We've sold fuel hurricane lanterns for years, and porch and gate owners keep asking for one that runs off the mains. I want an electric hurricane lantern that people take for our fuel one from a step away, and the moving parts they know from it should still move. Plan on 100,000 a year. It hangs from a 6 mm hook or stands on a gatepost, outdoors all year. Keep it under 400 mm tall with the handle up and 200 mm wide, on a foot no more than 160 mm across. It should weigh under 1 kg, and the handle must take a 25 N pull, because people tug at these things.

The supply is 230 V from a switch on the wall, usually two wires with no earth. It takes a 5 W LED bulb with the ordinary E27 screw, in a shape any shop sells. The bulb people want 5 mm of air all round the glass. The owner has to be able to change the bulb and clean the globe without tools, and nothing moved by hand should need more than 20 N. Protection is IP23, so slanting rain does no harm and a 12.5 mm probe can't reach anything live. The globe will get knocked, so it mustn't shatter.

Works cost has to stay under 8 euros with the bulb in. We're a pressed-steel lantern shop: the big press tools for the fuel lantern have to serve this one too, and at this volume there's no bench for fitting parts by hand.

# The design

**What the brief fixes**

Two demands pull against each other. The lantern must look and move like the fuel one, and it must hold a mains lamp that an owner can reach without tools. The 8 euro limit and the shared press tools settle the first. I keep the tank, filler, burner, wick feed and globe lifter in wire and DC01 sheet, 0.5 mm for most of it, and they are never fuelled. The electrical parts go where the fuel lantern has room for them.

**Where the bulb goes**

A bulb standing on the burner would light best. But an E27 holder 48 mm long with a G45 bulb in it makes 97 mm, and the globe is 99 mm high. The top would have to rise almost 100 mm before the globe could come out sideways. The lead would also pass through the tank, where rain drains.

So the lamp hangs from the sliding top. The top lifts 24 mm. The globe's rim reaches 4 mm into the chimney's bell, so 20 mm comes free. The bulb's tip hangs 4 mm below the bell, and with the top up it is 16 mm above the globe's rim. The globe then tilts back up to 61 degrees and is drawn out. Its rim swings 116.4 mm from the hinge and the bulb stays 118.9 mm from it, so they clear by 2.5 mm, or by 0.5 mm with a G45 that is 78 mm long. The top is let down, and the bulb unscrews from below.

This sets the bulb's shape. A G45 is 45 mm across and 76 long. An A60 is wider than the chimney's 53 mm bore and about 30 mm longer, so it would hang in the globe's way. The price is light: the bulb shines down out of a black bell, and I guess that half its light gets out.

**No earth, so no live metal**

With two wires at the wall, the lamp has to be class II. Double-insulated cores run through a silicone grommet and a nylon liner into an all-insulated holder with its own cord grip. They touch no metal on the way. The steel bush that carries the holder also carries the pull loop. The loop's holes are blind, with 0.8 mm of steel left between them and the bore.

Screwing a bulb in must not twist the lead. A lock screw holds the holder on a flat of the bush, and two flats key the bush in the chimney. A groove down the chimney runs on a tongue in the housing. In a hard 2 N m turn the tongue sees 2000 / 26 = 77 N. The guide ring has no tongue, so the groove can end beside the bulb's neck, 9.7 mm from the glass.

**The spring that clamps the globe**

One coil spring presses chimney, globe and plate down on the burner. It has 1.8 mm wire, 61.5 mm outside diameter, three working turns and a free length of 83 mm. Its rate is 81,500 x 1.8^4 / (8 x 59.7^3 x 3) = 0.17 N/mm. It is 44 mm long when seated and 20 mm when lifted, which gives 6.5 and 10.6 N. A spring of twice the rate with the same seated force would reach 14.6 N.

Even the soft spring is stronger than the frame's weight, so one hand lifts the top while the other steadies the lantern. Nothing latches the top up yet. A latch is one more part to pay for, but the check below calls for it.

**Frame**

The tank is one deep drawing with a 142 mm foot, closed by a bottom seamed into its rim. Two side tubes carry the housing. Bent round tube was the alternative, but the elbows have a 17 mm centreline radius on a section 16 mm wide, which needs a mandrel. I press each tube as two ribbed halves and seam them together. Their ends are flanged and laser welded to tank and housing.

The handle is a bail of 3 mm spring wire. I size it for 30 N, about four times the lantern's weight. With no help from the tubes, its peak sees 15 N x 64 mm = 960 N mm on a section modulus of 2.65 mm3, or about 365 MPa. Mild steel at 235 MPa could yield there, so it is spring steel, which yields above 1000 MPa. The ends' 8 N preload bends the peak the other way.

**Globe, lifter and wick**

Glass shatters, so the globe is clear polycarbonate, blow moulded with a 1.2 mm wall. It weighs about 45 g, against some 150 g for 2 mm glass. An LED of 5 W allows a plastic globe where a flame would not. It will scratch sooner than glass.

The globe stands on a perforated plate inside two crossed guard wires. A cranked 3 mm spring wire lifts the plate. The crank starts 7.5 mm below its pivot and ends 7.5 mm above, so a 78 degree swing raises the globe 15 mm and bares the wick. The handle's nose snaps behind the tube's seam. I estimate 17 N at most on the handle.

The wick wheels work at 4.5 - 0.8 = 3.7 mm radius, so a turn of the knob feeds 23 mm. Burner, plate and guards stand turned by 22 degrees, which lets the filler cap unscrew past the knob.

**Making it**

At 100,000 a year, drawn shells and bent wire suit the shop. Holes that have to stay true are pierced after drawing, and the rims of cap, chimney, housing and plate are rolled into beads, which leaves no raw edge. Painted mild steel is cheaper than stainless. The frame is welded first and then dipped, so the tubes have vents at the top and drains at the bottom. Sliding fits allow for 30 µm of paint: the chimney has 0.3 mm of play all round. Only the bush is turned.

Holder, screws, bulb, nut, lock washer, liner, grommet, lead and wick are bought.

**Order of assembly**

1. Braze the filler neck into the tank; build the burner with its wick feed and tack it on.
2. Seam the tubes, add the lifter's lugs, and weld tubes, tank and housing in a jig. Weld in the guide ring, seam on the bottom, paint, and feed in the wick.
3. Put the spring and chimney in from below. Add cap and bush, and tighten the nut with a socket up the empty chimney.
4. Screw on the holder, already wired and gripped on the bench. Lock it through a chimney window, then fit grommet and bulb.
5. Raise the top, put in the plate with guards, lifter and globe, and close the lugs.
6. Fit the filler cap, pull loop and bail.

**Check against the brief**

The latch named below is not in the model that follows yet, and it holds up the release.

- Height with the handle up: 359 mm of 400, met.
- Hook of 6 mm: met, the handle's peak has a 4.5 mm inside radius.
- Familiar moving parts: lifter, wick knob, filler cap and handle still move; the lifter's catch is to be tested. The likeness has to be judged beside the fuel one.
- Width: about 174 mm of 200, from the left tube to the tip of the lifter's handle, met.
- Foot: 142 mm of 160, met. Whether wind tips it off a gatepost has to be worked out.
- Mass: about 0.72 kg of 1 kg, met.
- Handle pull of 25 N: the bail holds 30 N by the sum above. Tubes and welds are to be tested.
- Bulb: E27, 5 W, 230 V, met with a G45 up to 78 mm long; whether the shops' ones are has to be checked. Candle and A60 shapes do not fit.
- Air round the glass: met on nominal sizes, by 0.1 mm. The bulb's tolerance and play in its thread are still to be worked out, and the shoulder raised if they take more. The tightest place is the chimney's shoulder. The centres of its bend and of the bulb's curve are 27.5 mm apart across and 8 mm in height, which leaves √(27.5² + 8²) - 22 - 1.5 = 5.1 mm. The nut above the holder is 4 mm high for this: a 3 mm nut would leave 4.9 mm. A groove that ran down to the shoulder would leave 2.9 mm.
- No tools for bulb or globe: missed. No tool is needed, but holding the top up and steadying the lantern take both hands, which leaves none for the globe, so the top needs that latch after all. Its form has to be worked out: it must hold the top 24 mm up against about 13 N, let go by hand and keep out of the globe's way. Drawing out the globe with the top latched is to be tested.
- Hand forces under 20 N: met for the top, which takes 10.6 N plus about 2 N of weight, before friction. The lifter, knob, handle and filler cap are to be tested.
- 12.5 mm probe: met with a bulb fitted, since the live parts are shut in the holder. With the bulb out the socket is open, so the wall switch must be off, which a label has yet to say.
- Rain to IP23: to be tested. IP23 sprays up to 60 degrees from vertical. From the bead of the cap's rim it is 9.6 mm in and 5.1 mm down to the lower edges of the chimney windows, so the cap shades them up to 62 degrees. Edges 3.8 mm lower would be shaded only up to about 47 degrees, and spray beyond that would land on the holder's side. The lock screw passes 0.8 mm above the edges. The windows are only 7 mm high, so the holder's heat is to be tested too.
- Globe that does not shatter: polycarbonate, to be tested by knocks, in frost and after UV ageing. It needs a UV-stabilised grade, which the model doesn't name yet.
- Cost of 8 euros: not costed; parts, labour and bulb must be priced before release. The shared tools, mild sheet, blown globe and bought holder serve it.
- Shared press tools: not shown. The shells have to be checked against the fuel lantern's dies.
- No hand-fitting bench: missed, since the holder is wired on one. It must come with its lead fitted.

The cord grip still needs a pull test, and the insulation a high-voltage test. Scratched paint will rust, so outdoor life stays open until a zinc coat under it is chosen and tested. The wick and filler must never be fuelled or lit. Someone will try, so the filler neck's top has only a 2 mm air hole for the paint dip, too small to pour fuel through. The wick is a glass-fibre strip filled with flame-retardant silicone, because cotton would soak and burn. Its grip in the wheels has to be tested.

design.py (build123d, millimetres) builds the pieces and their assembly, and ends with product, the parts list, where each made piece names the folder of its shop programs. Its other words: bodies: what moves as one, the first standing still; joins: how the copies of a body hold; joints: a tree, each at 0 in the pose drawn; after: joints that move first; holds_by: the pair that keeps a setting, or hand, or load; stops: copies that meet at the end of a range; couples: gears, screws, belts and cables; followers: pushed along until they touch; springs: their two ends; cables: drawn only; order: each copy with the way it comes from, and how far; show: about six seconds of the product at work; comes_out: pulls right out; limbs: a latch, tab or flap that bends as part of its piece; carries: the load of its use; yearly: how many are made in a year; spec: the ratings, loads, sizes and flows of such a product; turn: leaves its place by turning; lead: screwed in along its way; aside: pushed off its place meanwhile.

FILE: design.py
"""Electric hurricane lantern: pressed steel, clear globe, one E27 lamp."""
from math import copysign, cos, hypot, radians, sin, tan

from build123d import *


# Round pressings are listed as (r, z, corner radius) on their upper face, from the axis to the rim.
T = 0.5  # sheet
HEIGHT = 280
TWIST = 22  # burner, plate and guards stand turned, so that the knob clears the filler

# Tank
FOOT_R, TANK_R, COLLAR_R, COLLAR_Z = 71, 60, 31.5, 63
SEAT_R, SEAT_Z, SEAT_HOLE = 25.3, 67, 40  # burner seat
TANK = [(0, SEAT_Z), (SEAT_R, SEAT_Z, 1.5), (SEAT_R, COLLAR_Z, 1), (COLLAR_R, COLLAR_Z, 2), (COLLAR_R, 58, 1), (48, 53.5, 30),
        (TANK_R, 43, 8), (TANK_R, 17.5, 1), (66.5, 13.5, 12), (69.5, 5, 1), (FOOT_R, 3.8, 1.5)]
SEAM = [(FOOT_R, 0, 1.5), (FOOT_R - 3, 0)]  # rolled under the bottom
BOTTOM = [(0, 3), (58, 3, 3), (63, 2 * T, 2), (FOOT_R - 2 * T, 2 * T, 1), (FOOT_R - 2 * T, 3)]
DRAINS, DRAIN_D, DRAIN_R = 6, 4, 65.5  # rain, and the paint of the dip, run out of the bottom's lowest ring
TUBE_DRAINS = [Rot(0, 0, a) * Pos(54.7, 0, 47.6) * Rot(0, 41, 0) for a in (0, 180)]  # each side tube drains into the tank at its lowest point

# Filler, with a rolled round thread
FILLER_AT = Pos(0, -49.5, 49) * Rot(32, 0, 0)
NECK_R, NECK_PLAIN, NECK_H = 9, 3.5, 12.5
NECK_AIR_D, NECK_AIR_Y = 2, 5.5  # lets air out of the neck's high side in the paint dip, and is too small to pour fuel through
THREAD_R, THREAD_PITCH, THREAD_DEPTH, THREAD_PLAY = 8.45, 3, 0.9, 0.25
FILLER_R, FILLER_TOP, FILLER_RIM, FILLER_SKIRT = 11.5, 13.6, 3.2, 5
FILLER_HEAD = [(0, NECK_H + T), (8.7, NECK_H + T, 0.5), (9.5, FILLER_TOP, 0.8), (FILLER_R, FILLER_TOP, 1.1)]
FLUTES, FLUTE_R, FLUTE_DEPTH = 28, 1.2, 0.35

# Side tubes: the centre line as (x, z, elbow radius), a half's section as (across, out from the seam, radius)
TUBE_TOP, TUBE_LOW, ELBOW_R = (53, 237), (74, 60), 17
TUBE_PATH = [(12, TUBE_TOP[1]), (*TUBE_TOP, ELBOW_R), (*TUBE_LOW, ELBOW_R), (12, 40)]
TUBE_W, SEAM_W, RIB_Y = 8.2, 10.5, 8.5
TUBE_SIDE = [(TUBE_W, T, 0.6), (7.4, 6.2, 5), (3, 7.2, 0.6), (2.1, RIB_Y, 1)]
NARROW_EDGE = [(SEAM_W - 2 * T, T)]
WIDE_CORNER = (SEAM_W, T, 0.7)
FOLDED_EDGE = [(TUBE_W + 0.1, -2 * T), (SEAM_W, -2 * T, 0.7), WIDE_CORNER]  # folded over the narrow edge
FLANGE, FLANGE_GAP = [(SEAM_W, 1.1), (SEAM_W, 11, 7)], 0.03  # each end is flared into this outline, and lies on housing or tank
AIR_HOLE, AIR_Z = 8, 235  # each tube is vented into the housing
BAIL_Z, BAIL_HOLE, BAIL_NOTCH = 211, 3.4, 4.5
PIP_Z, PIP_R, PIP_H, PIP_ANGLE = 220, 3.5, 0.7, 40
NICK_Z, NICK_R, NICK_DEPTH = 95, 2.5, 0.8

# Housing and sliding top
HOUSING_TOP, HOUSING_R, HOUSING_LOW_R, SKIRT_R = 257, 33.8, 36.3, 42.7
HOUSING = [(0, HOUSING_TOP), (HOUSING_R, HOUSING_TOP, 1.5), (HOUSING_R, 243, 3), (HOUSING_LOW_R, 239.5, 4), (HOUSING_LOW_R, 220.5, 3),
           (SKIRT_R, 213.8, 2)]
SKIRT_CURL = [(SKIRT_R, 211.5, 0.9), (SKIRT_R - 1.8, 211.5, 0.9), (SKIRT_R - 1.8, 213)]
VENTS, VENT_D, VENT_R = 24, 2.8, 30.3
CHIMNEY_R, BELL_R, BEAD_R, BELL_Z, CHIMNEY_TURN = 27, 39.2, 42, 181, 52
SHOULDER_R, SHOULDER_Z, FLAT_R, TOP_LIFT = 32.5, 207.5, 11.5, 24
CHIMNEY = [(0, HEIGHT - T), (FLAT_R, HEIGHT - T, 10), (CHIMNEY_R, 276.3, 2), (CHIMNEY_R, SHOULDER_Z, 1), (SHOULDER_R, SHOULDER_Z, 1.5),
           (SHOULDER_R, 199, 4), (BELL_R, 191.2, 4)]
BELL_CURL = [(BELL_R, BELL_Z + T, 1), (BEAD_R - T, BELL_Z + T, 1), (BEAD_R - T, BELL_Z + 2.7, 1), (BELL_R + 0.3, BELL_Z + 2.7)]
KEY_R, KEY_DEPTH, KEY_TURN, GUIDE_PLAY = 2.5, 2, 45, 0.3  # a groove down the chimney's back runs on a tongue of the housing
KEY_END = 225  # the groove ends beside the bulb's neck, 9.7 from the glass, and stays under the tongue when the top is lifted
KEY_AT = CHIMNEY_R + KEY_R - KEY_DEPTH
WINDOW_W, WINDOW_H, WINDOW_Z, WINDOW_R = 27, 7, 269.8, 3  # the cap shades them from spray up to 62 degrees from vertical
CAP = [(0, HEIGHT), (FLAT_R, HEIGHT, 10), (27, 277.5, 1.5), (28, 276.7, 1), (37.2, 274.5, 1.5)]
CAP_CURL = [(37.2, 271.3, 1.1), (35, 271.3, 1.1), (35, 273)]
RING_R, RING_Z, RING_FLOOR = 27.9, 252, SHOULDER_Z + TOP_LIFT + 0.2  # its sleeve guides and stops the chimney, its step seats the spring
RING = [(0, RING_FLOOR + T), (RING_R, RING_FLOOR + T, 1), (RING_R, RING_Z, 1.5), (HOUSING_R - 2 * T, RING_Z, 1), (HOUSING_R - 2 * T, RING_Z + 3.3)]
SPRING_WIRE, SPRING_D, SPRING_COILS, SPRING_FREE = 1.8, 61.5, 3, 83  # 6.5 N seated, 10.6 N lifted
SPRING_L = RING_Z - T - SHOULDER_Z

# Cable entry and lamp: class II, two double-insulated cores through a nylon liner into an all-insulated holder and cord grip, so no metal needs an earth
BUSH_D, BUSH_H, BUSH_COLLAR_D, BUSH_COLLAR_H, CHAMFER = 10.5, 13, 13, 3, 0.6
BUSH_BORE, MOUTH_D, MOUTH_L = 5.6, 8.5, 3  # the cable way below the mouth
NIPPLE_D, NIPPLE_PITCH, NIPPLE_L, NIPPLE_HOLE = 10, 1, 13.5, 10.3  # M10 x 1 lamp thread
NIPPLE_FLATS, FLATS_PLAY = 8.5, 0.2  # two flats key the bush in the chimney, and one seats the holder's lock screw
SPIGOT_L = 1.5  # the thread runs out in the spigot, which centres cap and chimney
LOOP_WIRE, LOOP_Z, LOOP_HOLE, LOOP_TURN, LOOP_SWING = 2.3, 8, 2.5, 38, 116
LOOP_FLOOR, LOOP_PLAY = 3.6, 0.1  # the loop's holes are blind and flat-bottomed: steel parts its ends from the cores
LOOP = [(LOOP_FLOOR + LOOP_PLAY, 0, 0), (9.2, 0, 0, 3.5), (9.2, 0, 17.5, 8.5)]
CORE_D, CORE_R = 2.1, 1.1  # 0.75 mm2 FEP on FEP, and each core's distance from the bush's axis
SEAL_D, SEAL_L, SEAL_HOLE = 9, MOUTH_L, 1.8  # keeps rain from the terminals and the cores off the bush's edge
LINER_D, LINER_BORE, LINER_L = 5.5, 4.5, NIPPLE_L + BUSH_H - MOUTH_L  # lines the bush from its lower end up to the seal
LINER_HEAD_D, LINER_HEAD_H, LINER_ROUND = 8.4, 0.9, 0.7  # the head is caught between nipple and holder
WASHER_D, WASHER_HOLE, WASHER_H, WASHER_TEETH = 18, 10.5, 0.9, 9  # DIN 6797 J: its teeth bite through the paint and lock the nut
NUT_FLATS, NUT_H = 14, 4  # its height hangs the bulb 5.1 clear of the chimney's shoulder
WASHER_Z = HEIGHT - 2 * T - WASHER_H
HOLDER_Z = WASHER_Z - NUT_H  # close under the cap, so that the globe swings past the bulb when the top is lifted
HOLDER_D, HOLDER_L, HOLDER_ENTRY, TERMINALS = 38, 48, 8.5, 18
LOCK_SCREW_D, LOCK_SCREW_L, LOCK_SCREW_Z = 4, 6, -5  # screw and key come in through a window of the chimney
GRIP_SLOT, GRIP_RIB, GRIP_END = 2.2, 8, 15.5  # the cord grip: a slot on the axis, through a rib of the holder's dome
GRIP_SCREW_D, GRIP_SCREW_L, GRIP_SCREW_Z, GRIP_SQUEEZE = 5, 16, -12, 0.3
E27_D, E27_PITCH, E27_DEPTH, E27_TIP = 26.4, 3.629, 27, 6  # IEC 60061 E27
BULB_D, BULB_L, BULB_WALL = 45, 76, 0.8  # opal G45, 78 long at most; it shines down out of the bell
BULB = [(E27_D / 2, -E27_DEPTH), (BULB_D / 2, -48, 22), (BULB_D / 2, -BULB_L, 22), (0, -BULB_L)]

# Globe, plate and guards
UNDER_Z, RIM_Z, PLATE_R, DOME_Z = 85, 89, 39.8, 91
PLATE_T = 0.7
FLOOR_Z = UNDER_Z + PLATE_T
PLATE = [(0, DOME_Z), (10, DOME_Z, 3), (14.2, FLOOR_Z, 1), (35, FLOOR_Z, 1), (35.8, RIM_Z, 1.5), (PLATE_R, RIM_Z, 1.5)]
PLATE_CURL = [(PLATE_R, UNDER_Z, 1.8), (PLATE_R - 2.8, UNDER_Z)]
PLATE_HOLES = [(29.5, FLOOR_Z, 24, 3, 0), (21, FLOOR_Z, 18, 3, 0), (8, DOME_Z, 4, 2, 45)]  # circle's radius and height, count, diameter, first angle
SLOT_L, SLOT_W = 17, 6
GLOBE_WALL, GLOBE_TILT = 1.2, 61
GLOBE = [(33.8, FLOOR_Z + 0.1), (33.8, 90.5, 3), (44.5, 100, 22), (50, 136, 120), (44.3, BELL_Z - 4.7, 4), (37.5, BELL_Z + 2.1, 2), (37.5, BELL_Z + 4)]
GUARD_WIRE, GUARD_HOLE, GUARD_END, GUARD_FOOT_R = 2, 2.1, 148, 37.7
GUARD = [  # (angle from its crest, r, z, bend radius): kinked beside the tube, and lying on its twin where they cross at +90
    (-GUARD_END, GUARD_FOOT_R, RIM_Z - 2), (-GUARD_END, GUARD_FOOT_R, RIM_Z + 3, 2.5), (-137, 43.3, 95.5, 12), (-116, 48, 105, 40),
    (-92, 49.8, 117, 40), (-68, 50.8, 130, 36), (-53, 50.2, 135.5, 2.5), (-47, 57.5, 137, 2.2), (-41, 50.2, 140, 2.5), (-25, 51, 144, 38),
    (0, 51.2, 146.5, 42), (30, 51.7, 144.5, 44), (60, 52.5, 134.5, 44), (90, 53, 118, 44), (116, 49.2, 104.5, 40), (137, 43.3, 95.5, 12),
    (GUARD_END, GUARD_FOOT_R, RIM_Z + 3, 2.5), (GUARD_END, GUARD_FOOT_R, RIM_Z - 2)]

# Burner and wick feed
BURNER_TOP, BURNER_STEP, BURNER_NECK_R = 88.5, 76.5, 17  # the cone centres the plate, the shoulder carries it
BURNER_R = SEAT_R + T + 0.2
BURNER = [(0, BURNER_TOP), (10.7, BURNER_TOP, 1.5), (13.2, UNDER_Z, 1), (BURNER_NECK_R, UNDER_Z, 1.5), (BURNER_NECK_R, BURNER_STEP, 1),
          (BURNER_R, BURNER_STEP, 2), (BURNER_R, COLLAR_Z + T, 0.6), (BURNER_R + 1.3, COLLAR_Z + T)]
BURNER_HOLES = (21.2, 12, 3)
WICK_W, WICK_T, WICK_L, WICK_TOP, WICK_TRAVEL = 12, 2, 60, 95, (-20, 34)
WICK_TUBE_Z, WICK_TUBE_L, WICK_LIP, WICK_SLOT = 66, 24, 1.8, WICK_T + 2 * T + 0.1  # open between its lips for the wheels
SHAFT_D, SHAFT_Z, SHAFT_HOLE, SHAFT_BACK, SHAFT_FRONT = 2.5, 72, 2.8, 28, 66.5
WHEEL_R, WHEEL_T, WHEEL_TEETH, WHEEL_Y, WHEEL_BITE, WHEEL_HOLE = 4.5, 1.2, 12, 3.1, 0.8, 2.45  # pressed on the shaft's knurl
TOOTH = [(-0.5, 3.5), (-0.2, WHEEL_R), (0.2, WHEEL_R)]  # share of the pitch, radius
SHAFT_X = -(WICK_T / 2 + WHEEL_R - WHEEL_BITE)
KNOB_T = 1
KNOB = [(0, 2), (3.5, 2, 1), (5, 3, 1.5), (8.3, 3, 1.5), (8.3, 0)]

# Lifter, as (x, y, z, bend radius) from its pivot
LIFTER_WIRE, LIFTER_BEND, LIFTER_PLAY, PIVOT_Z = 3, 6, 0.2, 91
LUG_R = LIFTER_WIRE / 2 + LIFTER_PLAY
PIVOT_Y = RIB_Y + LUG_R
CRANK_Y, CRANK_Z = 9.3, UNDER_Z - LIFTER_WIRE / 2 - PIVOT_Z
CRANK = [(26.5, CRANK_Y, CRANK_Z, LIFTER_BEND), (32, 0, -12.4, LIFTER_BEND), (41, 0, -12.4, LIFTER_BEND), (45.5, 0, 0, LIFTER_BEND)]
HOOK = [(-79, 6, -13), (-80, 0, 0, LIFTER_BEND)]
LIFTER_SWING = 78  # as far above level as below it, so that the plate rises 15 and comes down where it stood
HANDLE = [  # as it stands when swung up: it lands on the tube's back, and its nose has sprung 2.7 aside and snapped behind the seam
    (89.5, 0, 0, LIFTER_BEND), (67, -0.5, 20, LIFTER_BEND), (84, -4, 29, LIFTER_BEND), (73.5, -17.5, 39, LIFTER_BEND), (90, -32, 56)]
LUG_X, LUG_W, LUG_T = 71, 8, 1  # the wire's bends locate it between the lugs
LUG = [(-LUG_R, -10), (-LUG_R, -LUG_R, 1.5 * LUG_T), (LUG_R, -LUG_R, LUG_R), (LUG_R, LUG_R, LUG_R), (-1, LUG_R)]
STRAP_X, STRAP_W, STRAP_T, STRAP_DROP = 21.6, 5, 1, LIFTER_WIRE + 2 * LIFTER_PLAY  # the plate hinges on the crank by two straps, between its bends
STRAP_FRONT = PIVOT_Y + CRANK_Y - LUG_R  # the crank rests at this end of the eye, which is as long as its sweep of 2.7 needs
STRAP_BACK = PIVOT_Y + hypot(CRANK_Y, CRANK_Z) + LUG_R
STRAP = [(STRAP_FRONT - 9.5, 0), (STRAP_FRONT, 0, 1.5), (STRAP_FRONT, -STRAP_DROP, 0.5), (STRAP_BACK, -STRAP_DROP, 0.5), (STRAP_BACK, 0)]
PLUG_D, PLUG_Y = 3, STRAP_FRONT - 5.5  # a hole of the plate over the middle of each strap's foot, which its weld fills
PLUGS = [Vector(x, PLUG_Y, FLOOR_Z).rotate(Axis.Z, -TWIST) for x in (-STRAP_X, STRAP_X)]

# Bail, as (x, y, z, bend radius) from its pivot
BAIL_WIRE, BAIL_LEAN, BAIL_SWING = 3, 5, (-165, 156)
BAIL_PRELOAD = 8  # degrees that each shoulder is bent further: 8 N keeps the ends 14 deep in the tubes
BAIL = [(50.5, 0, 0), (70.3, 0, 0, 6), (63.5, 0, 32, 30), (55, 0, 54, 60), (50, 0, 117, 26), (29, 0, 134.5, 60), (6, 0, 143.5, 8)]
BAIL_PEAK = (0, 0, 148.8, 6)

UP, HANGING = (Align.CENTER, Align.CENTER, Align.MIN), (Align.CENTER, Align.CENTER, Align.MAX)


def polar(angle, r, z, *bend):
    return (r * cos(radians(angle)), r * sin(radians(angle)), z, *bend)


def mirrored(corners):
    return [(-x, *rest) for x, *rest in reversed(corners)]


WHEEL = [polar((k + share) * 360 / WHEEL_TEETH, r, 0)[:2] for k in range(WHEEL_TEETH) for share, r in TOOTH]
LOOP_PATH = LOOP + mirrored(LOOP)
BAIL_PATH = BAIL + [BAIL_PEAK] + mirrored(BAIL)
GUARD_PATH = [polar(*corner) for corner in GUARD]
LIFTER_PATH = HOOK + mirrored(CRANK) + CRANK + [(*Vector(c[:3]).rotate(Axis.X, -LIFTER_SWING), *c[3:]) for c in HANDLE]


def rounded(corners, n=2):
    """Lines and arcs through corners of n coordinates; the inner corners end in their radius."""
    points = [Vector(c[:n]) for c in corners]
    edges, start = [], points[0]
    for before, corner, after, given in zip(points, points[1:], points[2:], corners[1:]):
        way_in, way_out = (corner - before).normalized(), (after - corner).normalized()
        reach = given[n] * tan(radians(way_in.get_angle(way_out) / 2))
        if (corner - start).length > reach + 1e-6:
            edges.append(Edge.make_line(start, corner - way_in * reach))
        start = corner + way_out * reach
        edges.append(Edge.make_tangent_arc(corner - way_in * reach, way_in, start))
    return Wire(edges + [Edge.make_line(start, points[-1])])


def inner(corners, t=T):
    """The corners of a wall's other face, t to the right."""
    ways = [(Vector(b[:2]) - Vector(a[:2])).normalized() for a, b in zip(corners, corners[1:])]
    moved = []
    for corner, u, v in zip(corners, ways[:1] + ways, ways + ways[-1:]):
        shift = (u + v) * t / (1 + u.dot(v))
        moved.append((corner[0] + shift.Y, corner[1] - shift.X, *(r + t * copysign(1, u.cross(v).Z) for r in corner[2:])))
    return moved


def closed(line, *points):
    """The face within a line and straights from its end, through the points, to its start."""
    stops = [line @ 1, *points, line @ 0]
    return Face(Wire([*line.edges(), *(Edge.make_line(a, b) for a, b in zip(stops, stops[1:]))]))


def wall(corners, t=T):
    """The section of a wall that lies to the right of those corners."""
    one, other = rounded(corners), rounded(inner(corners, t))
    return Face(Wire([*one.edges(), Edge.make_line(one @ 1, other @ 1), *other.edges(), Edge.make_line(other @ 0, one @ 0)]))


def turned(section):
    with BuildPart() as part:
        with BuildSketch(Plane.XZ):
            add(section)
        revolve(axis=Axis.Z)
    return part.part


def pressing(corners, hole=0, t=T):
    """A round shell about Z, with a hole in its flat middle."""
    return turned(wall([(hole / 2, corners[0][1]), *corners[1:]], t))


def filled(corners, grow=0):
    """All that a round shell encloses, grown by so much."""
    grown = inner(corners, -grow)
    return turned(closed(rounded(grown), (0, grown[-1][1])))


def bent_wire(corners, d):
    path = rounded(corners, 3)
    with BuildPart() as part:
        with BuildSketch(Plane(path @ 0, z_dir=path % 0)):
            Circle(d / 2)
        sweep(path=path)
    return part.part


def bent_strip(corners, width, t=T):
    with BuildPart() as part:
        with BuildSketch(Plane.YZ):
            add(wall(corners, t))
        extrude(amount=width / 2, both=True)
    return part.part


def make_tank(rim=SEAM):
    with BuildPart() as part:
        add(pressing(TANK + rim, SEAT_HOLE))
        with Locations(FILLER_AT):
            Cylinder(NECK_R + 0.05, 10, mode=Mode.SUBTRACT)
        with Locations(*TUBE_DRAINS):
            Cylinder(DRAIN_D / 2, 4, mode=Mode.SUBTRACT)
    return part.part


def make_bottom():
    with BuildPart() as part:
        add(pressing(BOTTOM))
        with PolarLocations(DRAIN_R, DRAINS):
            Hole(DRAIN_D / 2)
    return part.part


def round_thread(r, z0, z1):
    """A core with a round thread of mean radius r."""
    disc = Rot(0, 0, 360 * z0 / THREAD_PITCH) * Pos(THREAD_DEPTH / 2, 0, z0) * Face(Wire.make_circle(r))
    return Solid.extrude_linear_with_rotation(disc, (0, 0, z0), (0, 0, z1 - z0), 360 * (z1 - z0) / THREAD_PITCH)


def make_filler_neck():
    with BuildPart() as part:
        for skin, mode in ((0, Mode.ADD), (T, Mode.SUBTRACT)):
            Cylinder(NECK_R - skin, NECK_PLAIN - skin, align=UP, mode=mode)
            add(round_thread(THREAD_R - skin, 1, NECK_H - skin), mode=mode)
        with Locations((0, NECK_AIR_Y, 0)):
            Cylinder(NECK_AIR_D / 2, NECK_H, align=UP, mode=Mode.SUBTRACT)
    return part.part


def make_filler_cap():
    under = FILLER_TOP - FILLER_RIM
    with BuildPart() as part:
        for skin, mode in ((0, Mode.ADD), (T, Mode.SUBTRACT)):
            add(round_thread(THREAD_R + THREAD_PLAY + T - skin, FILLER_SKIRT - skin, under + 1), mode=mode)
            with BuildPart(mode=mode):
                add(turned(closed(rounded(inner(FILLER_HEAD + [(FILLER_R, under, 1.1), (0, under)], skin)))))
                with PolarLocations(FILLER_R + FLUTE_R - FLUTE_DEPTH, FLUTES, 180 / FLUTES):
                    Cylinder(FLUTE_R + skin, FILLER_TOP + 1, align=UP, mode=Mode.SUBTRACT)
    return part.part


def tube_x(z):
    """The centre of a side tube's straight at that height."""
    return TUBE_LOW[0] + (TUBE_TOP[0] - TUBE_LOW[0]) * (z - TUBE_LOW[1]) / (TUBE_TOP[1] - TUBE_LOW[1])


def tube_section(edge):
    side = (edge + TUBE_SIDE)[::-1]
    return mirrored(side) + side


def along_tube(section, hand):
    """A section swept along the tube at +X, bulging to +Y (hand 1) or -Y (hand -1)."""
    start = Plane((TUBE_PATH[0][0], 0, TUBE_PATH[0][1]), x_dir=(0, 0, hand), z_dir=(-1, 0, 0))
    return Solid.sweep(start * section, Plane.XZ * rounded(TUBE_PATH))


def pip(hand, skin=0):
    """The ball that raises the pip above the bail's hole."""
    return Pos(tube_x(PIP_Z), 0, 0) * Pos(polar(hand * PIP_ANGLE, RIB_Y + PIP_H - PIP_R, PIP_Z)) * Solid.make_sphere(PIP_R - skin)


def tube_hollow(hand):
    """The room inside a half, up to the middle of its wall."""
    return along_tube(closed(rounded(inner(tube_section([(SEAM_W + T, T)]), T / 2)), (SEAM_W + T, -5), (-SEAM_W - T, -5)), hand)

def tube_half(edge, hand):
    with BuildPart() as part:
        add(along_tube(wall(tube_section(edge)), hand))
        add(pip(hand) - tube_hollow(hand))
        add(pip(hand, T), mode=Mode.SUBTRACT)
        with BuildSketch(Plane.XZ):
            with Locations((tube_x(BAIL_Z) + TUBE_W + BAIL_NOTCH + 0.3, BAIL_Z + 1)):
                Circle(BAIL_NOTCH)
            with Locations((tube_x(NICK_Z) + SEAM_W + NICK_R - NICK_DEPTH, NICK_Z)):
                Circle(NICK_R)
        extrude(amount=SEAM_W, both=True, mode=Mode.SUBTRACT)
        with Locations(Pos(tube_x(BAIL_Z) + TUBE_W, 0, BAIL_Z) * Rot(0, 90, 0)):
            Cylinder(BAIL_HOLE / 2, 10, mode=Mode.SUBTRACT)
    return part.part


def flanged_half(edge, hand):
    outline = along_tube(closed(rounded(FLANGE + mirrored(FLANGE))), hand)
    with BuildPart() as part:
        add(tube_half(edge, hand))
        for shell in (HOUSING, TANK):
            add((filled(shell, FLANGE_GAP + T) & outline) - tube_hollow(hand))
            add(filled(shell, FLANGE_GAP), mode=Mode.SUBTRACT)
    return part.part


def make_wide_tube_half():
    return flanged_half(FOLDED_EDGE, 1)


def make_narrow_tube_half():
    return flanged_half(NARROW_EDGE, -1)


def guide_hole():
    """The hole in which the chimney slides, with the tongue that keeps it from turning."""
    return Face(Wire.make_circle(CHIMNEY_R + GUIDE_PLAY)) - Pos(polar(CHIMNEY_TURN + KEY_TURN, KEY_AT, 0)) * Face(Wire.make_circle(KEY_R - GUIDE_PLAY))

def nipple_hole():
    """The chimney's hole, which keeps the bush from turning."""
    return Rot(0, 0, LOOP_TURN - CHIMNEY_TURN) * (Face(Wire.make_circle(NIPPLE_HOLE / 2)) & Face.make_rect(NIPPLE_FLATS + FLATS_PLAY, 2 * NIPPLE_HOLE))


def groove(skin=0):
    """The rib of the die that sinks the chimney's groove."""
    return Pos(polar(KEY_TURN, KEY_AT, KEY_END - skin)) * Solid.make_cylinder(KEY_R + skin, HEIGHT - KEY_END)


def make_housing(rim=SKIRT_CURL):
    with BuildPart() as part:
        add(pressing(HOUSING + rim))
        with BuildSketch(Plane.XY.offset(HOUSING_TOP)):
            add(guide_hole())
            with PolarLocations(VENT_R, VENTS, 180 / VENTS):
                Circle(VENT_D / 2)
        extrude(amount=2 * T, both=True, mode=Mode.SUBTRACT)
        with Locations(Pos(0, 0, AIR_Z) * Rot(0, 90, 0)):
            Cylinder(AIR_HOLE / 2, 2 * SKIRT_R, mode=Mode.SUBTRACT)
    return part.part


def make_guide_ring():
    with BuildPart() as part:
        add(pressing(RING))
        with BuildSketch(Plane.XY.offset(RING_FLOOR)):
            Circle(CHIMNEY_R + GUIDE_PLAY)
        extrude(amount=2 * T, both=True, mode=Mode.SUBTRACT)
    return part.part


def make_chimney(rim=BELL_CURL):
    with BuildPart() as part:
        add(pressing(CHIMNEY + rim))
        add(groove(T) & filled(CHIMNEY))
        add(groove(), mode=Mode.SUBTRACT)
        with BuildSketch(Plane.XY.offset(HEIGHT)):
            add(nipple_hole())
        extrude(amount=-4 * T, mode=Mode.SUBTRACT)
        for plane in (Plane.YZ, Plane.XZ):
            with BuildSketch(plane), Locations((0, WINDOW_Z)):
                RectangleRounded(WINDOW_W, WINDOW_H, WINDOW_R)
            extrude(amount=BELL_R, both=True, mode=Mode.SUBTRACT)
    return part.part


def make_top_cap(rim=CAP_CURL):
    return pressing(CAP + rim, NIPPLE_HOLE)


def make_spring():
    with BuildPart() as part:
        Cylinder(SPRING_D / 2, SPRING_L, align=UP)
        Hole(SPRING_D / 2 - SPRING_WIRE)
    return part.part


def make_bush():
    bore, nipple, collar = BUSH_BORE / 2, NIPPLE_D / 2, BUSH_COLLAR_D / 2
    with BuildPart() as part:
        with BuildSketch(Plane.XZ):
            Polygon((bore, -NIPPLE_L), (nipple - CHAMFER, -NIPPLE_L), (nipple, CHAMFER - NIPPLE_L),
                    (nipple, 0), (collar, 0), (collar, BUSH_COLLAR_H - CHAMFER), (collar - CHAMFER, BUSH_COLLAR_H),
                    (BUSH_D / 2, BUSH_COLLAR_H), (BUSH_D / 2, BUSH_H), (MOUTH_D / 2, BUSH_H), (MOUTH_D / 2, BUSH_H - MOUTH_L), (bore, BUSH_H - MOUTH_L), align=None)
        revolve(axis=Axis.Z)
        with PolarLocations(NIPPLE_FLATS / 2, 2):
            Box(NIPPLE_D, NIPPLE_D, NIPPLE_L, align=(Align.MIN, Align.CENTER, Align.MAX), mode=Mode.SUBTRACT)
        with PolarLocations(LOOP_FLOOR, 2), Locations(Pos(0, 0, LOOP_Z) * Rot(0, 90, 0)):
            Cylinder(LOOP_HOLE / 2, BUSH_D, align=UP, mode=Mode.SUBTRACT)
    return part.part


def make_pull_loop():
    return bent_wire(LOOP_PATH, LOOP_WIRE)


def make_bail():
    return bent_wire(BAIL_PATH, BAIL_WIRE)


def make_guard():
    return bent_wire(GUARD_PATH, GUARD_WIRE)


def make_lifter():
    return bent_wire(LIFTER_PATH, LIFTER_WIRE)


def make_pivot_lug():
    return bent_strip(LUG, LUG_W, LUG_T)


def make_hinge_strap():
    return bent_strip(STRAP, STRAP_W, STRAP_T)


def make_globe():
    return turned(wall(GLOBE[::-1], GLOBE_WALL))


def make_globe_plate(rim=PLATE_CURL):
    with BuildPart() as part:
        add(pressing(PLATE + rim, t=PLATE_T))
        with BuildSketch(Plane.XY.offset(FLOOR_Z - 2)):
            SlotCenterToCenter(SLOT_L - SLOT_W, SLOT_W, rotation=90)
            for r, _, count, d, first in PLATE_HOLES:
                with PolarLocations(r, count, first):
                    Circle(d / 2)
        extrude(amount=10, mode=Mode.SUBTRACT)
        with Locations(*PLUGS):
            Hole(PLUG_D / 2)
        for end in (-GUARD_END, GUARD_END):
            with Locations((0, 0, RIM_Z)), PolarLocations(GUARD_FOOT_R, 2, end):
                Cylinder(GUARD_HOLE / 2, 4, mode=Mode.SUBTRACT)
    return part.part


def make_burner():
    r, count, d = BURNER_HOLES
    with BuildPart() as part:
        add(pressing(BURNER))
        with BuildSketch(Plane.XY.offset(BURNER_STEP - 2)):
            SlotCenterToCenter(WICK_W, WICK_SLOT, rotation=90)
            with PolarLocations(r, count):
                Circle(d / 2)
        extrude(amount=20, mode=Mode.SUBTRACT)
        with Locations(Pos(SHAFT_X, 0, SHAFT_Z) * Rot(90, 0, 0)):
            Cylinder(SHAFT_HOLE / 2, 4 * SEAT_R, mode=Mode.SUBTRACT)
    return part.part


def make_wick_tube():
    with BuildPart() as part:
        with BuildSketch():
            SlotCenterToCenter(WICK_W, WICK_T + 2 * T, rotation=90)
            SlotCenterToCenter(WICK_W, WICK_T, rotation=90, mode=Mode.SUBTRACT)
            Rectangle(WICK_T, WICK_W - 2 * WICK_LIP, align=(Align.MAX, Align.CENTER), mode=Mode.SUBTRACT)
        extrude(amount=WICK_TUBE_L)
    return part.part


def make_wick_shaft():
    with BuildPart() as part:
        Cylinder(SHAFT_D / 2, SHAFT_BACK + SHAFT_FRONT, align=UP)
    return part.part


def make_feed_wheel():
    with BuildPart() as part:
        with BuildSketch():
            Polygon(*WHEEL, align=None)
            Circle(WHEEL_HOLE / 2, mode=Mode.SUBTRACT)
        extrude(amount=WHEEL_T)
    return part.part


def make_knob():
    return pressing(KNOB, t=KNOB_T)


# Bought parts

def make_wick():
    with BuildPart() as part:
        Box(WICK_T, WICK_W, WICK_L, align=HANGING)
    return part.part


def make_spring_washer():
    with BuildPart() as part:
        Cylinder(WASHER_D / 2, WASHER_H, align=UP)
        Hole(WASHER_HOLE / 2)
        with PolarLocations(WASHER_HOLE / 2, WASHER_TEETH):
            Box(3.5, 1.8, WASHER_H, align=UP, mode=Mode.SUBTRACT)
    return part.part


def make_nut():
    with BuildPart() as part:
        with BuildSketch():
            RegularPolygon(NUT_FLATS / 2, 6, major_radius=False)
        extrude(amount=NUT_H)
        Hole(NIPPLE_D / 2)
    return part.part


def make_liner():
    """Its head hangs under z = 0, and has a rounded mouth."""
    with BuildPart() as part:
        Cylinder(LINER_D / 2, LINER_L, align=UP)
        Cylinder(LINER_HEAD_D / 2, LINER_HEAD_H, align=HANGING)
        Hole(LINER_BORE / 2)
        fillet(part.faces().sort_by(Axis.Z)[0].inner_wires()[0].edges(), LINER_ROUND)
    return part.part


def make_lock_screw():
    with BuildPart() as part:
        Cylinder(LOCK_SCREW_D / 2, LOCK_SCREW_L, align=HANGING)
        chamfer(part.faces().sort_by(Axis.Z)[0].edges(), 0.45)
        with BuildSketch():
            RegularPolygon(1, 6, major_radius=False)
        extrude(amount=-2.3, mode=Mode.SUBTRACT)
    return part.part


def make_grip_screw():
    """Stands on its tip."""
    with BuildPart() as part:
        Cylinder(GRIP_SCREW_D / 2, GRIP_SCREW_L, align=UP)
        with Locations((0, 0, GRIP_SCREW_L)):
            Box(0.8, GRIP_SCREW_D, 1.5, align=HANGING, mode=Mode.SUBTRACT)
    return part.part


def make_wire_seal():
    with BuildPart() as part:
        Cylinder(SEAL_D / 2, SEAL_L, align=UP)
        with PolarLocations(CORE_R, 2, 90):
            Hole(SEAL_HOLE / 2)
    return part.part


def make_lampholder():
    """Hangs from z = 0; the terminals lie on the body's back, at each side of the cord grip in the closed dome that snaps on to it."""
    with BuildPart() as part:
        with BuildSketch(Plane.XZ):
            Polygon((NIPPLE_D / 2, 0), (8, 0), (8, -4), (HOLDER_D / 2, -10), (HOLDER_D / 2, -HOLDER_L), (E27_D / 2, -HOLDER_L), (E27_D / 2, E27_DEPTH - HOLDER_L),
                    (0, E27_DEPTH - HOLDER_L), (0, -TERMINALS), (15, -TERMINALS), (15, -10), (0, -10), (0, -HOLDER_ENTRY), (NIPPLE_D / 2, -HOLDER_ENTRY), align=None)
        revolve(axis=Axis.Z)
        with Locations((0, 0, -GRIP_END)):
            Box(32, GRIP_RIB, GRIP_END - 10, align=UP)
        with BuildSketch():
            SlotOverall(LINER_BORE, GRIP_SLOT, rotation=90)
        extrude(amount=-GRIP_END, mode=Mode.SUBTRACT)
        for d, z in ((LOCK_SCREW_D, LOCK_SCREW_Z), (GRIP_SCREW_D, GRIP_SCREW_Z)):
            with Locations(Pos(0, 0, z) * Rot(0, 90, 0)):
                Cylinder(d / 2, HOLDER_D, align=UP, mode=Mode.SUBTRACT)
    return part.part


def make_bulb():
    """Hangs from its centre contact at z = 0."""
    with BuildPart() as part:
        with BuildSketch(Plane.XZ):
            Polygon((0, 0), (5, 0), (E27_D / 2, -E27_TIP), (E27_D / 2, -E27_DEPTH - 1), (0, -E27_DEPTH - 1), align=None)
            add(wall(BULB, BULB_WALL))
            split(bisect_by=Plane.YZ)
        revolve(axis=Axis.Z)
    return part.part


BURNER_AT = Rot(0, 0, TWIST)
SHAFT_AT = BURNER_AT * Pos(SHAFT_X, 0, SHAFT_Z) * Rot(90, 0, 0)
BUSH_AT = Pos(0, 0, HEIGHT) * Rot(0, 0, LOOP_TURN)
HOLDER_AT = Pos(0, 0, HOLDER_Z) * Rot(0, 0, LOOP_TURN)
LOCK_SCREW_AT = HOLDER_AT * Pos(NIPPLE_FLATS / 2 + LOCK_SCREW_L, 0, LOCK_SCREW_Z) * Rot(0, 90, 0)
GRIP_SCREW_AT = HOLDER_AT * Pos(CORE_D - GRIP_SLOT / 2 - GRIP_SQUEEZE, 0, GRIP_SCREW_Z) * Rot(0, 90, 0)

if __name__ == "__main__":
    wide, narrow = make_wide_tube_half(), make_narrow_tube_half()
    guard, wheel, lug, strap = make_guard(), make_feed_wheel(), make_pivot_lug(), make_hinge_strap()
    assembly = Compound(children=[
        Location() * make_tank(),  # Tank-1
        Location() * make_bottom(),  # Bottom-1
        FILLER_AT * make_filler_neck(),  # Filler neck-1
        FILLER_AT * make_filler_cap(),  # Filler cap-1
        *[Rot(0, 0, a) * wide for a in (0, 180)],  # Wide tube half
        *[Rot(0, 0, a) * narrow for a in (0, 180)],  # Narrow tube half
        Location() * make_housing(),  # Housing-1
        Location() * make_guide_ring(),  # Guide ring-1
        Rot(0, 0, CHIMNEY_TURN) * make_chimney(),  # Chimney-1
        Pos(0, 0, SHOULDER_Z) * make_spring(),  # Spring-1
        Location() * make_top_cap(),  # Top cap-1
        BUSH_AT * make_bush(),  # Bush-1
        BUSH_AT * Pos(0, 0, LOOP_Z) * make_pull_loop(),  # Pull loop-1
        BUSH_AT * Pos(0, 0, BUSH_H - MOUTH_L) * make_wire_seal(),  # Wire seal-1
        BUSH_AT * Pos(0, 0, -NIPPLE_L) * make_liner(),  # Liner-1
        Pos(0, 0, WASHER_Z) * make_spring_washer(),  # Spring washer-1
        HOLDER_AT * make_nut(),  # Nut-1
        HOLDER_AT * make_lampholder(),  # Lampholder-1
        LOCK_SCREW_AT * make_lock_screw(),  # Lock screw-1
        GRIP_SCREW_AT * make_grip_screw(),  # Grip screw-1
        Pos(0, 0, HOLDER_Z - HOLDER_L + E27_DEPTH) * make_bulb(),  # Bulb-1
        BURNER_AT * make_burner(),  # Burner-1
        BURNER_AT * Pos(0, 0, WICK_TUBE_Z) * make_wick_tube(),  # Wick tube-1
        BURNER_AT * Pos(0, 0, WICK_TOP) * make_wick(),  # Wick-1
        SHAFT_AT * Pos(0, 0, -SHAFT_BACK) * make_wick_shaft(),  # Wick shaft-1
        *[SHAFT_AT * Pos(0, 0, y - WHEEL_T / 2) * wheel for y in (-WHEEL_Y, WHEEL_Y)],  # Feed wheel
        SHAFT_AT * Pos(0, 0, SHAFT_FRONT + KNOB_T - KNOB[0][1]) * make_knob(),  # Knob-1
        BURNER_AT * make_globe_plate(),  # Globe plate-1
        *[BURNER_AT * Rot(0, 0, a) * guard for a in (0, 180)],  # Guard
        *[Pos(x, 0, UNDER_Z) * strap for x in (-STRAP_X, STRAP_X)],  # Hinge strap
        Location() * make_globe(),  # Globe-1
        Pos(0, PIVOT_Y, PIVOT_Z) * make_lifter(),  # Lifter-1
        *[Pos(x, PIVOT_Y, PIVOT_Z) * lug for x in (-LUG_X, LUG_X)],  # Pivot lug
        Pos(0, 0, BAIL_Z) * Rot(BAIL_LEAN, 0, 0) * make_bail(),  # Bail-1
    ])

WIRE, SPRINGY = "mild steel S235", "spring steel"
HARD_DRAWN = "cold-heading steel C10C"
X, Y, Z, DOWN = [1, 0, 0], [0, 1, 0], [0, 0, 1], [0, 0, -1]
FRONT, FILLER_AXIS, SCREW_AXIS = Plane(SHAFT_AT).z_dir, Plane(FILLER_AT).z_dir, Plane(GRIP_SCREW_AT).z_dir
FEED = radians(WHEEL_R - WHEEL_BITE)  # mm of wick for a degree of the knob
GLOBE_LIFT = -2 * CRANK_Z
BULB_OUT = 360 * (E27_DEPTH - E27_TIP) / E27_PITCH
TOP = ["Chimney-1", "Top cap-1", "Bush-1", "Wire seal-1", "Liner-1", "Spring washer-1", "Nut-1", "Lampholder-1", "Lock screw-1", "Grip screw-1"]
FROM_BELOW = [[0, 0, -112], [0, -100, 0]]  # in between the tubes, and up the chimney
LEAD = [["top", [11, 2, 301], [3, 0.6, 2.6]], ["top", [27, 5, 307], [5, 1, 0]], ["top", [40, 7, 301], [3, 0.5, -3.5]], ["top", [44.5, 8, 285], DOWN]]


def made(name, material="steel DC01", finish="black paint", **more):
    return {name: {"folder": name.lower().replace(" ", "_"), "material": material, "finish": finish, **more}}


def thread(male, d, pitch, z0, z1):
    return {"male": male, "d": d, "pitch": pitch, "from": [0, 0, z0], "to": [0, 0, z1]}


def side_thread(d, pitch, z, x0, x1):
    return {"male": False, "d": d, "pitch": pitch, "from": [x0, 0, z], "to": [x1, 0, z]}

def core(finish, side, end):
    """One core of the lead: from its terminal straight up through cord grip, liner, seal and sleeve to its free end."""
    way = [(4, -TERMINALS), (CORE_R, -GRIP_END), (CORE_R, -HOLDER_ENTRY), (CORE_R, HEIGHT + BUSH_H - HOLDER_Z)]
    inside = [["top", (HOLDER_AT * Pos(0, side * y, z)).position, Z] for y, z in way]
    return {"d": CORE_D, "finish": finish, "through": [*inside, *LEAD, ["top", end, [-0.3, 0.1, -1]]]}


product = {
    "name": "Electric hurricane lantern",
    "yearly": 100000,

    "pieces": {
        **made("Tank", set=True), **made("Bottom"), **made("Filler neck"), **made("Filler cap"),
        **made("Wide tube half", set=True), **made("Narrow tube half"), **made("Housing"), **made("Guide ring"),
        **made("Chimney"), **made("Top cap"), **made("Spring", SPRINGY, "zinc steel"),
        **made("Bush", "free-cutting steel 11SMnPb30", threads=[thread(True, NIPPLE_D, NIPPLE_PITCH, -SPIGOT_L, -NIPPLE_L)]),
        **made("Pull loop", WIRE, set=True), **made("Bail", SPRINGY, flexible=True),
        **made("Burner"), **made("Wick tube"), **made("Feed wheel", finish="zinc steel"), **made("Wick shaft", HARD_DRAWN), **made("Knob"),
        **made("Globe plate"), **made("Guard", HARD_DRAWN, flexible=True), **made("Hinge strap"), **made("Globe", "PC", "clear"),
        **made("Lifter", SPRINGY), **made("Pivot lug", set=True),
        "Wick": {"bought": "woven glass-fibre strip 12 x 2, filled with flame-retardant silicone", "material": "fabric", "finish": "#e0cdb4 fabric", "grams": 2},
        "Spring washer": {"bought": "toothed lock washer DIN 6797 J 10.5", "material": SPRINGY, "finish": "zinc steel", "grams": 1},
        "Nut": {"bought": "lamp nut M10x1, 14 across flats x 4", "material": WIRE, "finish": "zinc steel", "grams": 3, "threads": [thread(False, NIPPLE_D, NIPPLE_PITCH, 0, NUT_H)]},
        "Liner": {"bought": "nylon insulating shoulder bush 4.5 x 5.5 x 23.5", "material": "PA6 V0", "finish": "white plastic", "grams": 0.2},
        "Lock screw": {"bought": "ISO4026 M4x6"},
        "Grip screw": {"bought": "nylon grub screw DIN 551 M5x16", "material": "PA6", "finish": "white plastic", "grams": 0.3, "threads": [thread(True, GRIP_SCREW_D, 0.8, 0, GRIP_SCREW_L)]},
        "Wire seal": {"bought": "sealing grommet 9 x 3 for two cores", "material": "silicone", "finish": "black rubber", "grams": 0.2},
        "Lampholder": {"bought": "E27 lampholder 250 V 4 A, class II double insulated, closed snap-on dome with cord grip, M10x1 entry with locking screw", "material": "PBT-GF30 V0",
                       "finish": "#3a3120 plastic", "grams": 30,
                       "threads": [thread(False, NIPPLE_D, NIPPLE_PITCH, 0, -HOLDER_ENTRY), thread(False, E27_D, E27_PITCH, -HOLDER_L, E27_DEPTH - HOLDER_L),
                                   side_thread(LOCK_SCREW_D, 0.7, LOCK_SCREW_Z, NIPPLE_D / 2, NIPPLE_FLATS / 2 + LOCK_SCREW_L),
                                   side_thread(GRIP_SCREW_D, 0.8, GRIP_SCREW_Z, 0, HOLDER_D / 2)]},
        "Bulb": {"bought": "opal LED bulb E27 G45 230 V 5 W 3000 K", "material": "PC", "finish": "white plastic", "grams": 20,
                 "threads": [thread(True, E27_D, E27_PITCH, -E27_DEPTH, -E27_TIP)]},
    },
    "bodies": {
        "frame": ["Tank-1"], "top": TOP, "bulb": ["Bulb-1"],
        "globe": ["Globe plate-1", "Guard-1", "Guard-2", "Hinge strap-1", "Hinge strap-2", "Globe-1"],
        "knob": ["Wick shaft-1", "Feed wheel-1", "Feed wheel-2", "Knob-1"],
        "lifter": ["Lifter-1"], "bail": ["Bail-1"], "loop": ["Pull loop-1"], "filler": ["Filler cap-1"], "wick": ["Wick-1"],
    },
    "joins": [
        ["Tank-1", "Bottom-1", "crimp"],  # rolled seam
        ["Burner-1", "Tank-1", "weld"],  # three TIG tacks on its flange
        *[[f"Wide tube half-{k}", f"Narrow tube half-{k}", "crimp"] for k in (1, 2)],  # folded seams
        ["Filler neck-1", "Tank-1", "solder"], ["Wick tube-1", "Burner-1", "solder"],  # torch brazed
        # Laser fillet welds with filler wire, from outside along each flange's edge: leg 0.5 on the lap of 2.5, three stitches of 6 to a flange
        *[[f"{half} tube half-{k}", end, "weld"] for half in ("Wide", "Narrow") for k in (1, 2) for end in ("Tank-1", "Housing-1")],
        ["Pivot lug-1", "Narrow tube half-2", "weld"], ["Pivot lug-2", "Wide tube half-1", "weld"],  # TIG tacks
        *[[f"Guard-{k}", "Globe plate-1", "weld"] for k in (1, 2)],  # TIG tacks in the rim's holes
        ["Guard-1", "Guard-2", "weld"],  # resistance welds at both crossings
        ["Guide ring-1", "Housing-1", "weld"],  # laser lap welds from outside
        *[[f"Hinge strap-{k}", "Globe plate-1", "weld"] for k in (1, 2)],  # a TIG plug weld on the foot, and a tack where the upright end butts on the plate
        ["Knob-1", "Wick shaft-1", "weld"],  # stud weld
        *[[f"Feed wheel-{k}", "Wick shaft-1", "press"] for k in (1, 2)], ["Wire seal-1", "Bush-1", "press"],
        ["Globe-1", "Globe plate-1", "rests"],  # held down by the spring; tilted, it pulls out of the guards
    ],
    "joints": [
        {"name": "lifter", "type": "hinge", "on": "frame", "moves": "lifter", "at": [0, PIVOT_Y, PIVOT_Z], "axis": X, "range": [0, LIFTER_SWING],
         "holds_by": ["catch", "Wide tube half-1"]},
        # The plate hangs on the crank by its straps: it rides up on it, or tilts on it when the top is lifted
        # Lamp change: the top is lifted, the globe tilts back past the bulb and is drawn out of its guards, and the top is let down; then the bulb is unscrewed from below
        {"name": "globe", "type": "turn-slide", "on": "frame", "moves": "globe", "at": [0, PIVOT_Y + CRANK_Y, PIVOT_Z + CRANK_Z], "axis": Z, "about": [-1, 0, 0],
         "range": {"slide": [0, GLOBE_LIFT], "turn": [0, GLOBE_TILT]}, "after": {"top": TOP_LIFT}, "holds_by": "hand"},
        # Without the globe the top sinks until the cap lies on the housing
        {"name": "top", "type": "slide", "on": "frame", "moves": "top", "at": [0, 0, HOUSING_TOP], "axis": Z, "range": [0, TOP_LIFT]},
        # The knob has no stop: it turns on when the wick has left the wheels
        {"name": "knob", "type": "hinge", "on": "frame", "moves": "knob", "at": SHAFT_AT.position, "axis": FRONT, "range": [mm / FEED for mm in WICK_TRAVEL],
         "holds_by": ["Wick-1", "Feed wheel-1"]},
        {"name": "wick", "type": "slide", "on": "frame", "moves": "wick", "at": [0, 0, WICK_TOP], "axis": Z, "range": WICK_TRAVEL, "comes_out": True},
        {"name": "bail", "type": "hinge", "on": "frame", "moves": "bail", "at": [0, 0, BAIL_Z], "axis": X, "range": BAIL_SWING, "holds_by": "posed"},
        {"name": "loop", "type": "hinge", "on": "top", "moves": "loop", "at": [0, 0, HEIGHT + LOOP_Z], "axis": polar(LOOP_TURN, 1, 0), "range": [-LOOP_SWING, LOOP_SWING],
         "holds_by": "hand"},
        {"name": "bulb", "type": "screw", "on": "top", "moves": "bulb", "at": [0, 0, HOLDER_Z - HOLDER_L], "axis": DOWN, "pitch": E27_PITCH,
         "range": [0, BULB_OUT], "after": {"top": TOP_LIFT, "globe.turn": GLOBE_TILT}, "comes_out": True},
        {"name": "filler", "type": "screw", "on": "frame", "moves": "filler", "at": FILLER_AT.position, "axis": FILLER_AXIS, "pitch": THREAD_PITCH,
         "range": [0, 360 * (NECK_H - FILLER_SKIRT) / THREAD_PITCH], "comes_out": True},
    ],
    "stops": [{"joint": "lifter", "at": LIFTER_SWING, "between": ["catch", "Wide tube half-1"]},
              {"joint": "top", "at": TOP_LIFT, "between": ["Chimney-1", "Guide ring-1"]},
              {"joint": "globe.turn", "at": GLOBE_TILT, "between": ["Globe plate-1", "Burner-1"]},
              *[{"joint": "bail", "at": at, "between": ["Bail-1", guard]} for at, guard in zip(BAIL_SWING, ("Guard-2", "Guard-1"))],
              *[{"joint": "loop", "at": at, "between": ["Pull loop-1", "Top cap-1"]} for at in (-LOOP_SWING, LOOP_SWING)]],
    "followers": [{"joint": "globe.slide", "between": ["Globe plate-1", "Lifter-1"], "toward": -1},
                  {"joint": "top", "between": ["Chimney-1", "Globe-1"], "toward": -1},
                  {"joint": "catch", "between": ["catch", "Wide tube half-1"], "toward": -1}],
    "limbs": [{"name": "catch", "of": "Lifter-1", "box": [[65, 3, -5], [95, 55, 50]], "at": [79, PIVOT_Y + 3, PIVOT_Z + 1], "axis": Vector(Y).rotate(Axis.X, -LIFTER_SWING), "range": [0, 5.2]}],
    "couples": [{"follows": "wick", "drive": "knob", "ratio": FEED, "between": ["Wick-1", "Feed wheel-1"], "friction": True}],
    "springs": [{"copy": "Spring-1", "from": ["top", [0, 0, SHOULDER_Z]], "to": ["frame", [0, 0, SHOULDER_Z + SPRING_L]]}],
    # The lead runs on to the wall's switched and fused supply, with slack for the lift of the top
    "cables": [core("black plastic", 1, [43, 8, 264]),  # live, to the centre contact
               core("white plastic", -1, [38, 11, 264]),  # neutral, to the screw shell
               {"d": 4.6, "finish": "#38363a rubber", "through": [["top", [4.5, 1, 295], [3, 0.6, 3]], *LEAD]}],  # sleeve
    "order": [
        {"put": ["Tank-1"]},
        {"put": ["Filler neck-1"], "from": FILLER_AXIS, "travel": 20},
        {"group": "burner", "steps": [
            {"put": ["Burner-1"]},
            {"put": ["Wick tube-1"], "from": Z, "travel": 30},
            {"put": ["Feed wheel-1", "Feed wheel-2"], "from": DOWN, "travel": 20},
            {"group": "knob", "steps": [{"put": ["Wick shaft-1"]}, {"put": ["Knob-1"], "from": FRONT, "travel": 10}]},
            {"put": ["@knob"], "from": FRONT, "travel": 100}]},
        {"put": ["@burner"], "from": Z, "travel": 20},
        {"group": "right tube", "steps": [{"put": ["Wide tube half-1"]}, {"put": ["Narrow tube half-1"], "from": [0, -1, 0], "travel": 20},
                                          {"put": ["Pivot lug-2"], "from": Y, "travel": 10}]},
        {"group": "left tube", "steps": [{"put": ["Wide tube half-2"]}, {"put": ["Narrow tube half-2"], "from": Y, "travel": 20},
                                         {"put": ["Pivot lug-1"], "from": Y, "travel": 10}]},
        {"put": ["@right tube"], "from": [1, 0, 0.3], "travel": 50},
        {"put": ["Housing-1"], "from": [-1, 0, 0], "travel": 50},
        {"put": ["@left tube"], "from": [-1, 0, 0.3], "travel": 50},
        {"put": ["Guide ring-1"], "path": [[0, 0, -50], [0, -100, 0]]},
        {"put": ["Bottom-1"], "from": DOWN, "travel": 20},
        {"put": ["Wick-1"], "from": Z, "travel": 60},
        {"put": ["Spring-1"], "path": [[0, 0, -60], [0, -100, 0]]},
        {"put": ["Chimney-1"], "path": [[0, 0, -72], [0, -100, 0]]},
        {"put": ["Top cap-1"], "from": Z, "travel": 20},
        {"put": ["Bush-1"], "from": Z, "travel": 20},
        # The chimney holds the bush by its flats; a socket, up the empty chimney, tightens the nut to 6 N m
        {"put": ["Spring washer-1"], "path": FROM_BELOW},
        {"put": ["Nut-1"], "path": FROM_BELOW},
        # The holder is wired, gripped and tested on the bench; cores and liner turn freely with it as it is screwed on, and its screw locks it on a flat
        {"group": "holder", "steps": [{"put": ["Lampholder-1"]}, {"put": ["Grip screw-1"], "from": SCREW_AXIS, "travel": 20}, {"put": ["Liner-1"], "from": Z, "travel": 10}]},
        {"put": ["@holder"], "path": FROM_BELOW},
        {"put": ["Lock screw-1"], "from": SCREW_AXIS, "travel": 40},
        {"put": ["Wire seal-1"], "from": Z, "travel": 10},
        {"put": ["Bulb-1"], "path": [[0, 0, -76], [0, -100, 0]]},
        {"group": "globe", "steps": [
            {"put": ["Globe plate-1"]},
            {"put": ["Guard-1"], "from": Z, "travel": 10},
            {"put": ["Guard-2"], "from": Z, "travel": 70},
            {"put": ["Lifter-1"], "from": DOWN, "travel": 30},
            {"put": ["Hinge strap-1", "Hinge strap-2"], "from": DOWN, "travel": 20},
            {"put": ["Globe-1"], "from": Z, "travel": 70}]},
        {"put": ["@globe"], "path": [[0, 0, 14], [0, 130, 0]], "aside": {name: [0, 0, TOP_LIFT] for name in TOP + ["Bulb-1"]}},
        {"put": ["Filler cap-1"], "from": FILLER_AXIS, "travel": 10, "lead": THREAD_PITCH, "at": FILLER_AT.position},
        {"put": ["Pull loop-1"], "from": Z, "travel": 20},
        {"put": ["Bail-1"], "from": Z, "travel": 60},
    ],
    "show": [{"move": {"top": TOP_LIFT}, "seconds": 0.8}, {"move": {"top": 0}, "seconds": 0.6},
             {"light": True, "seconds": 1.5},
             {"move": {"lifter": LIFTER_SWING}, "seconds": 1.2}, {"move": {"knob": 120}, "seconds": 0.8},
             {"move": {"knob": 0, "lifter": 0}, "seconds": 1}],
    "carries": [{"on": ["Bail-1"], "newtons": 30, "way": Z}],
    "spec": {"volts": 230, "watts": 5, "ip": 23, "size": [None, 2 * FOOT_R, 360], "mates": [["Lampholder-1", "E27"]],
             "work": [{"drive": "lifter", "by": "finger", "out": "globe.slide", "travel": GLOBE_LIFT}]},
}
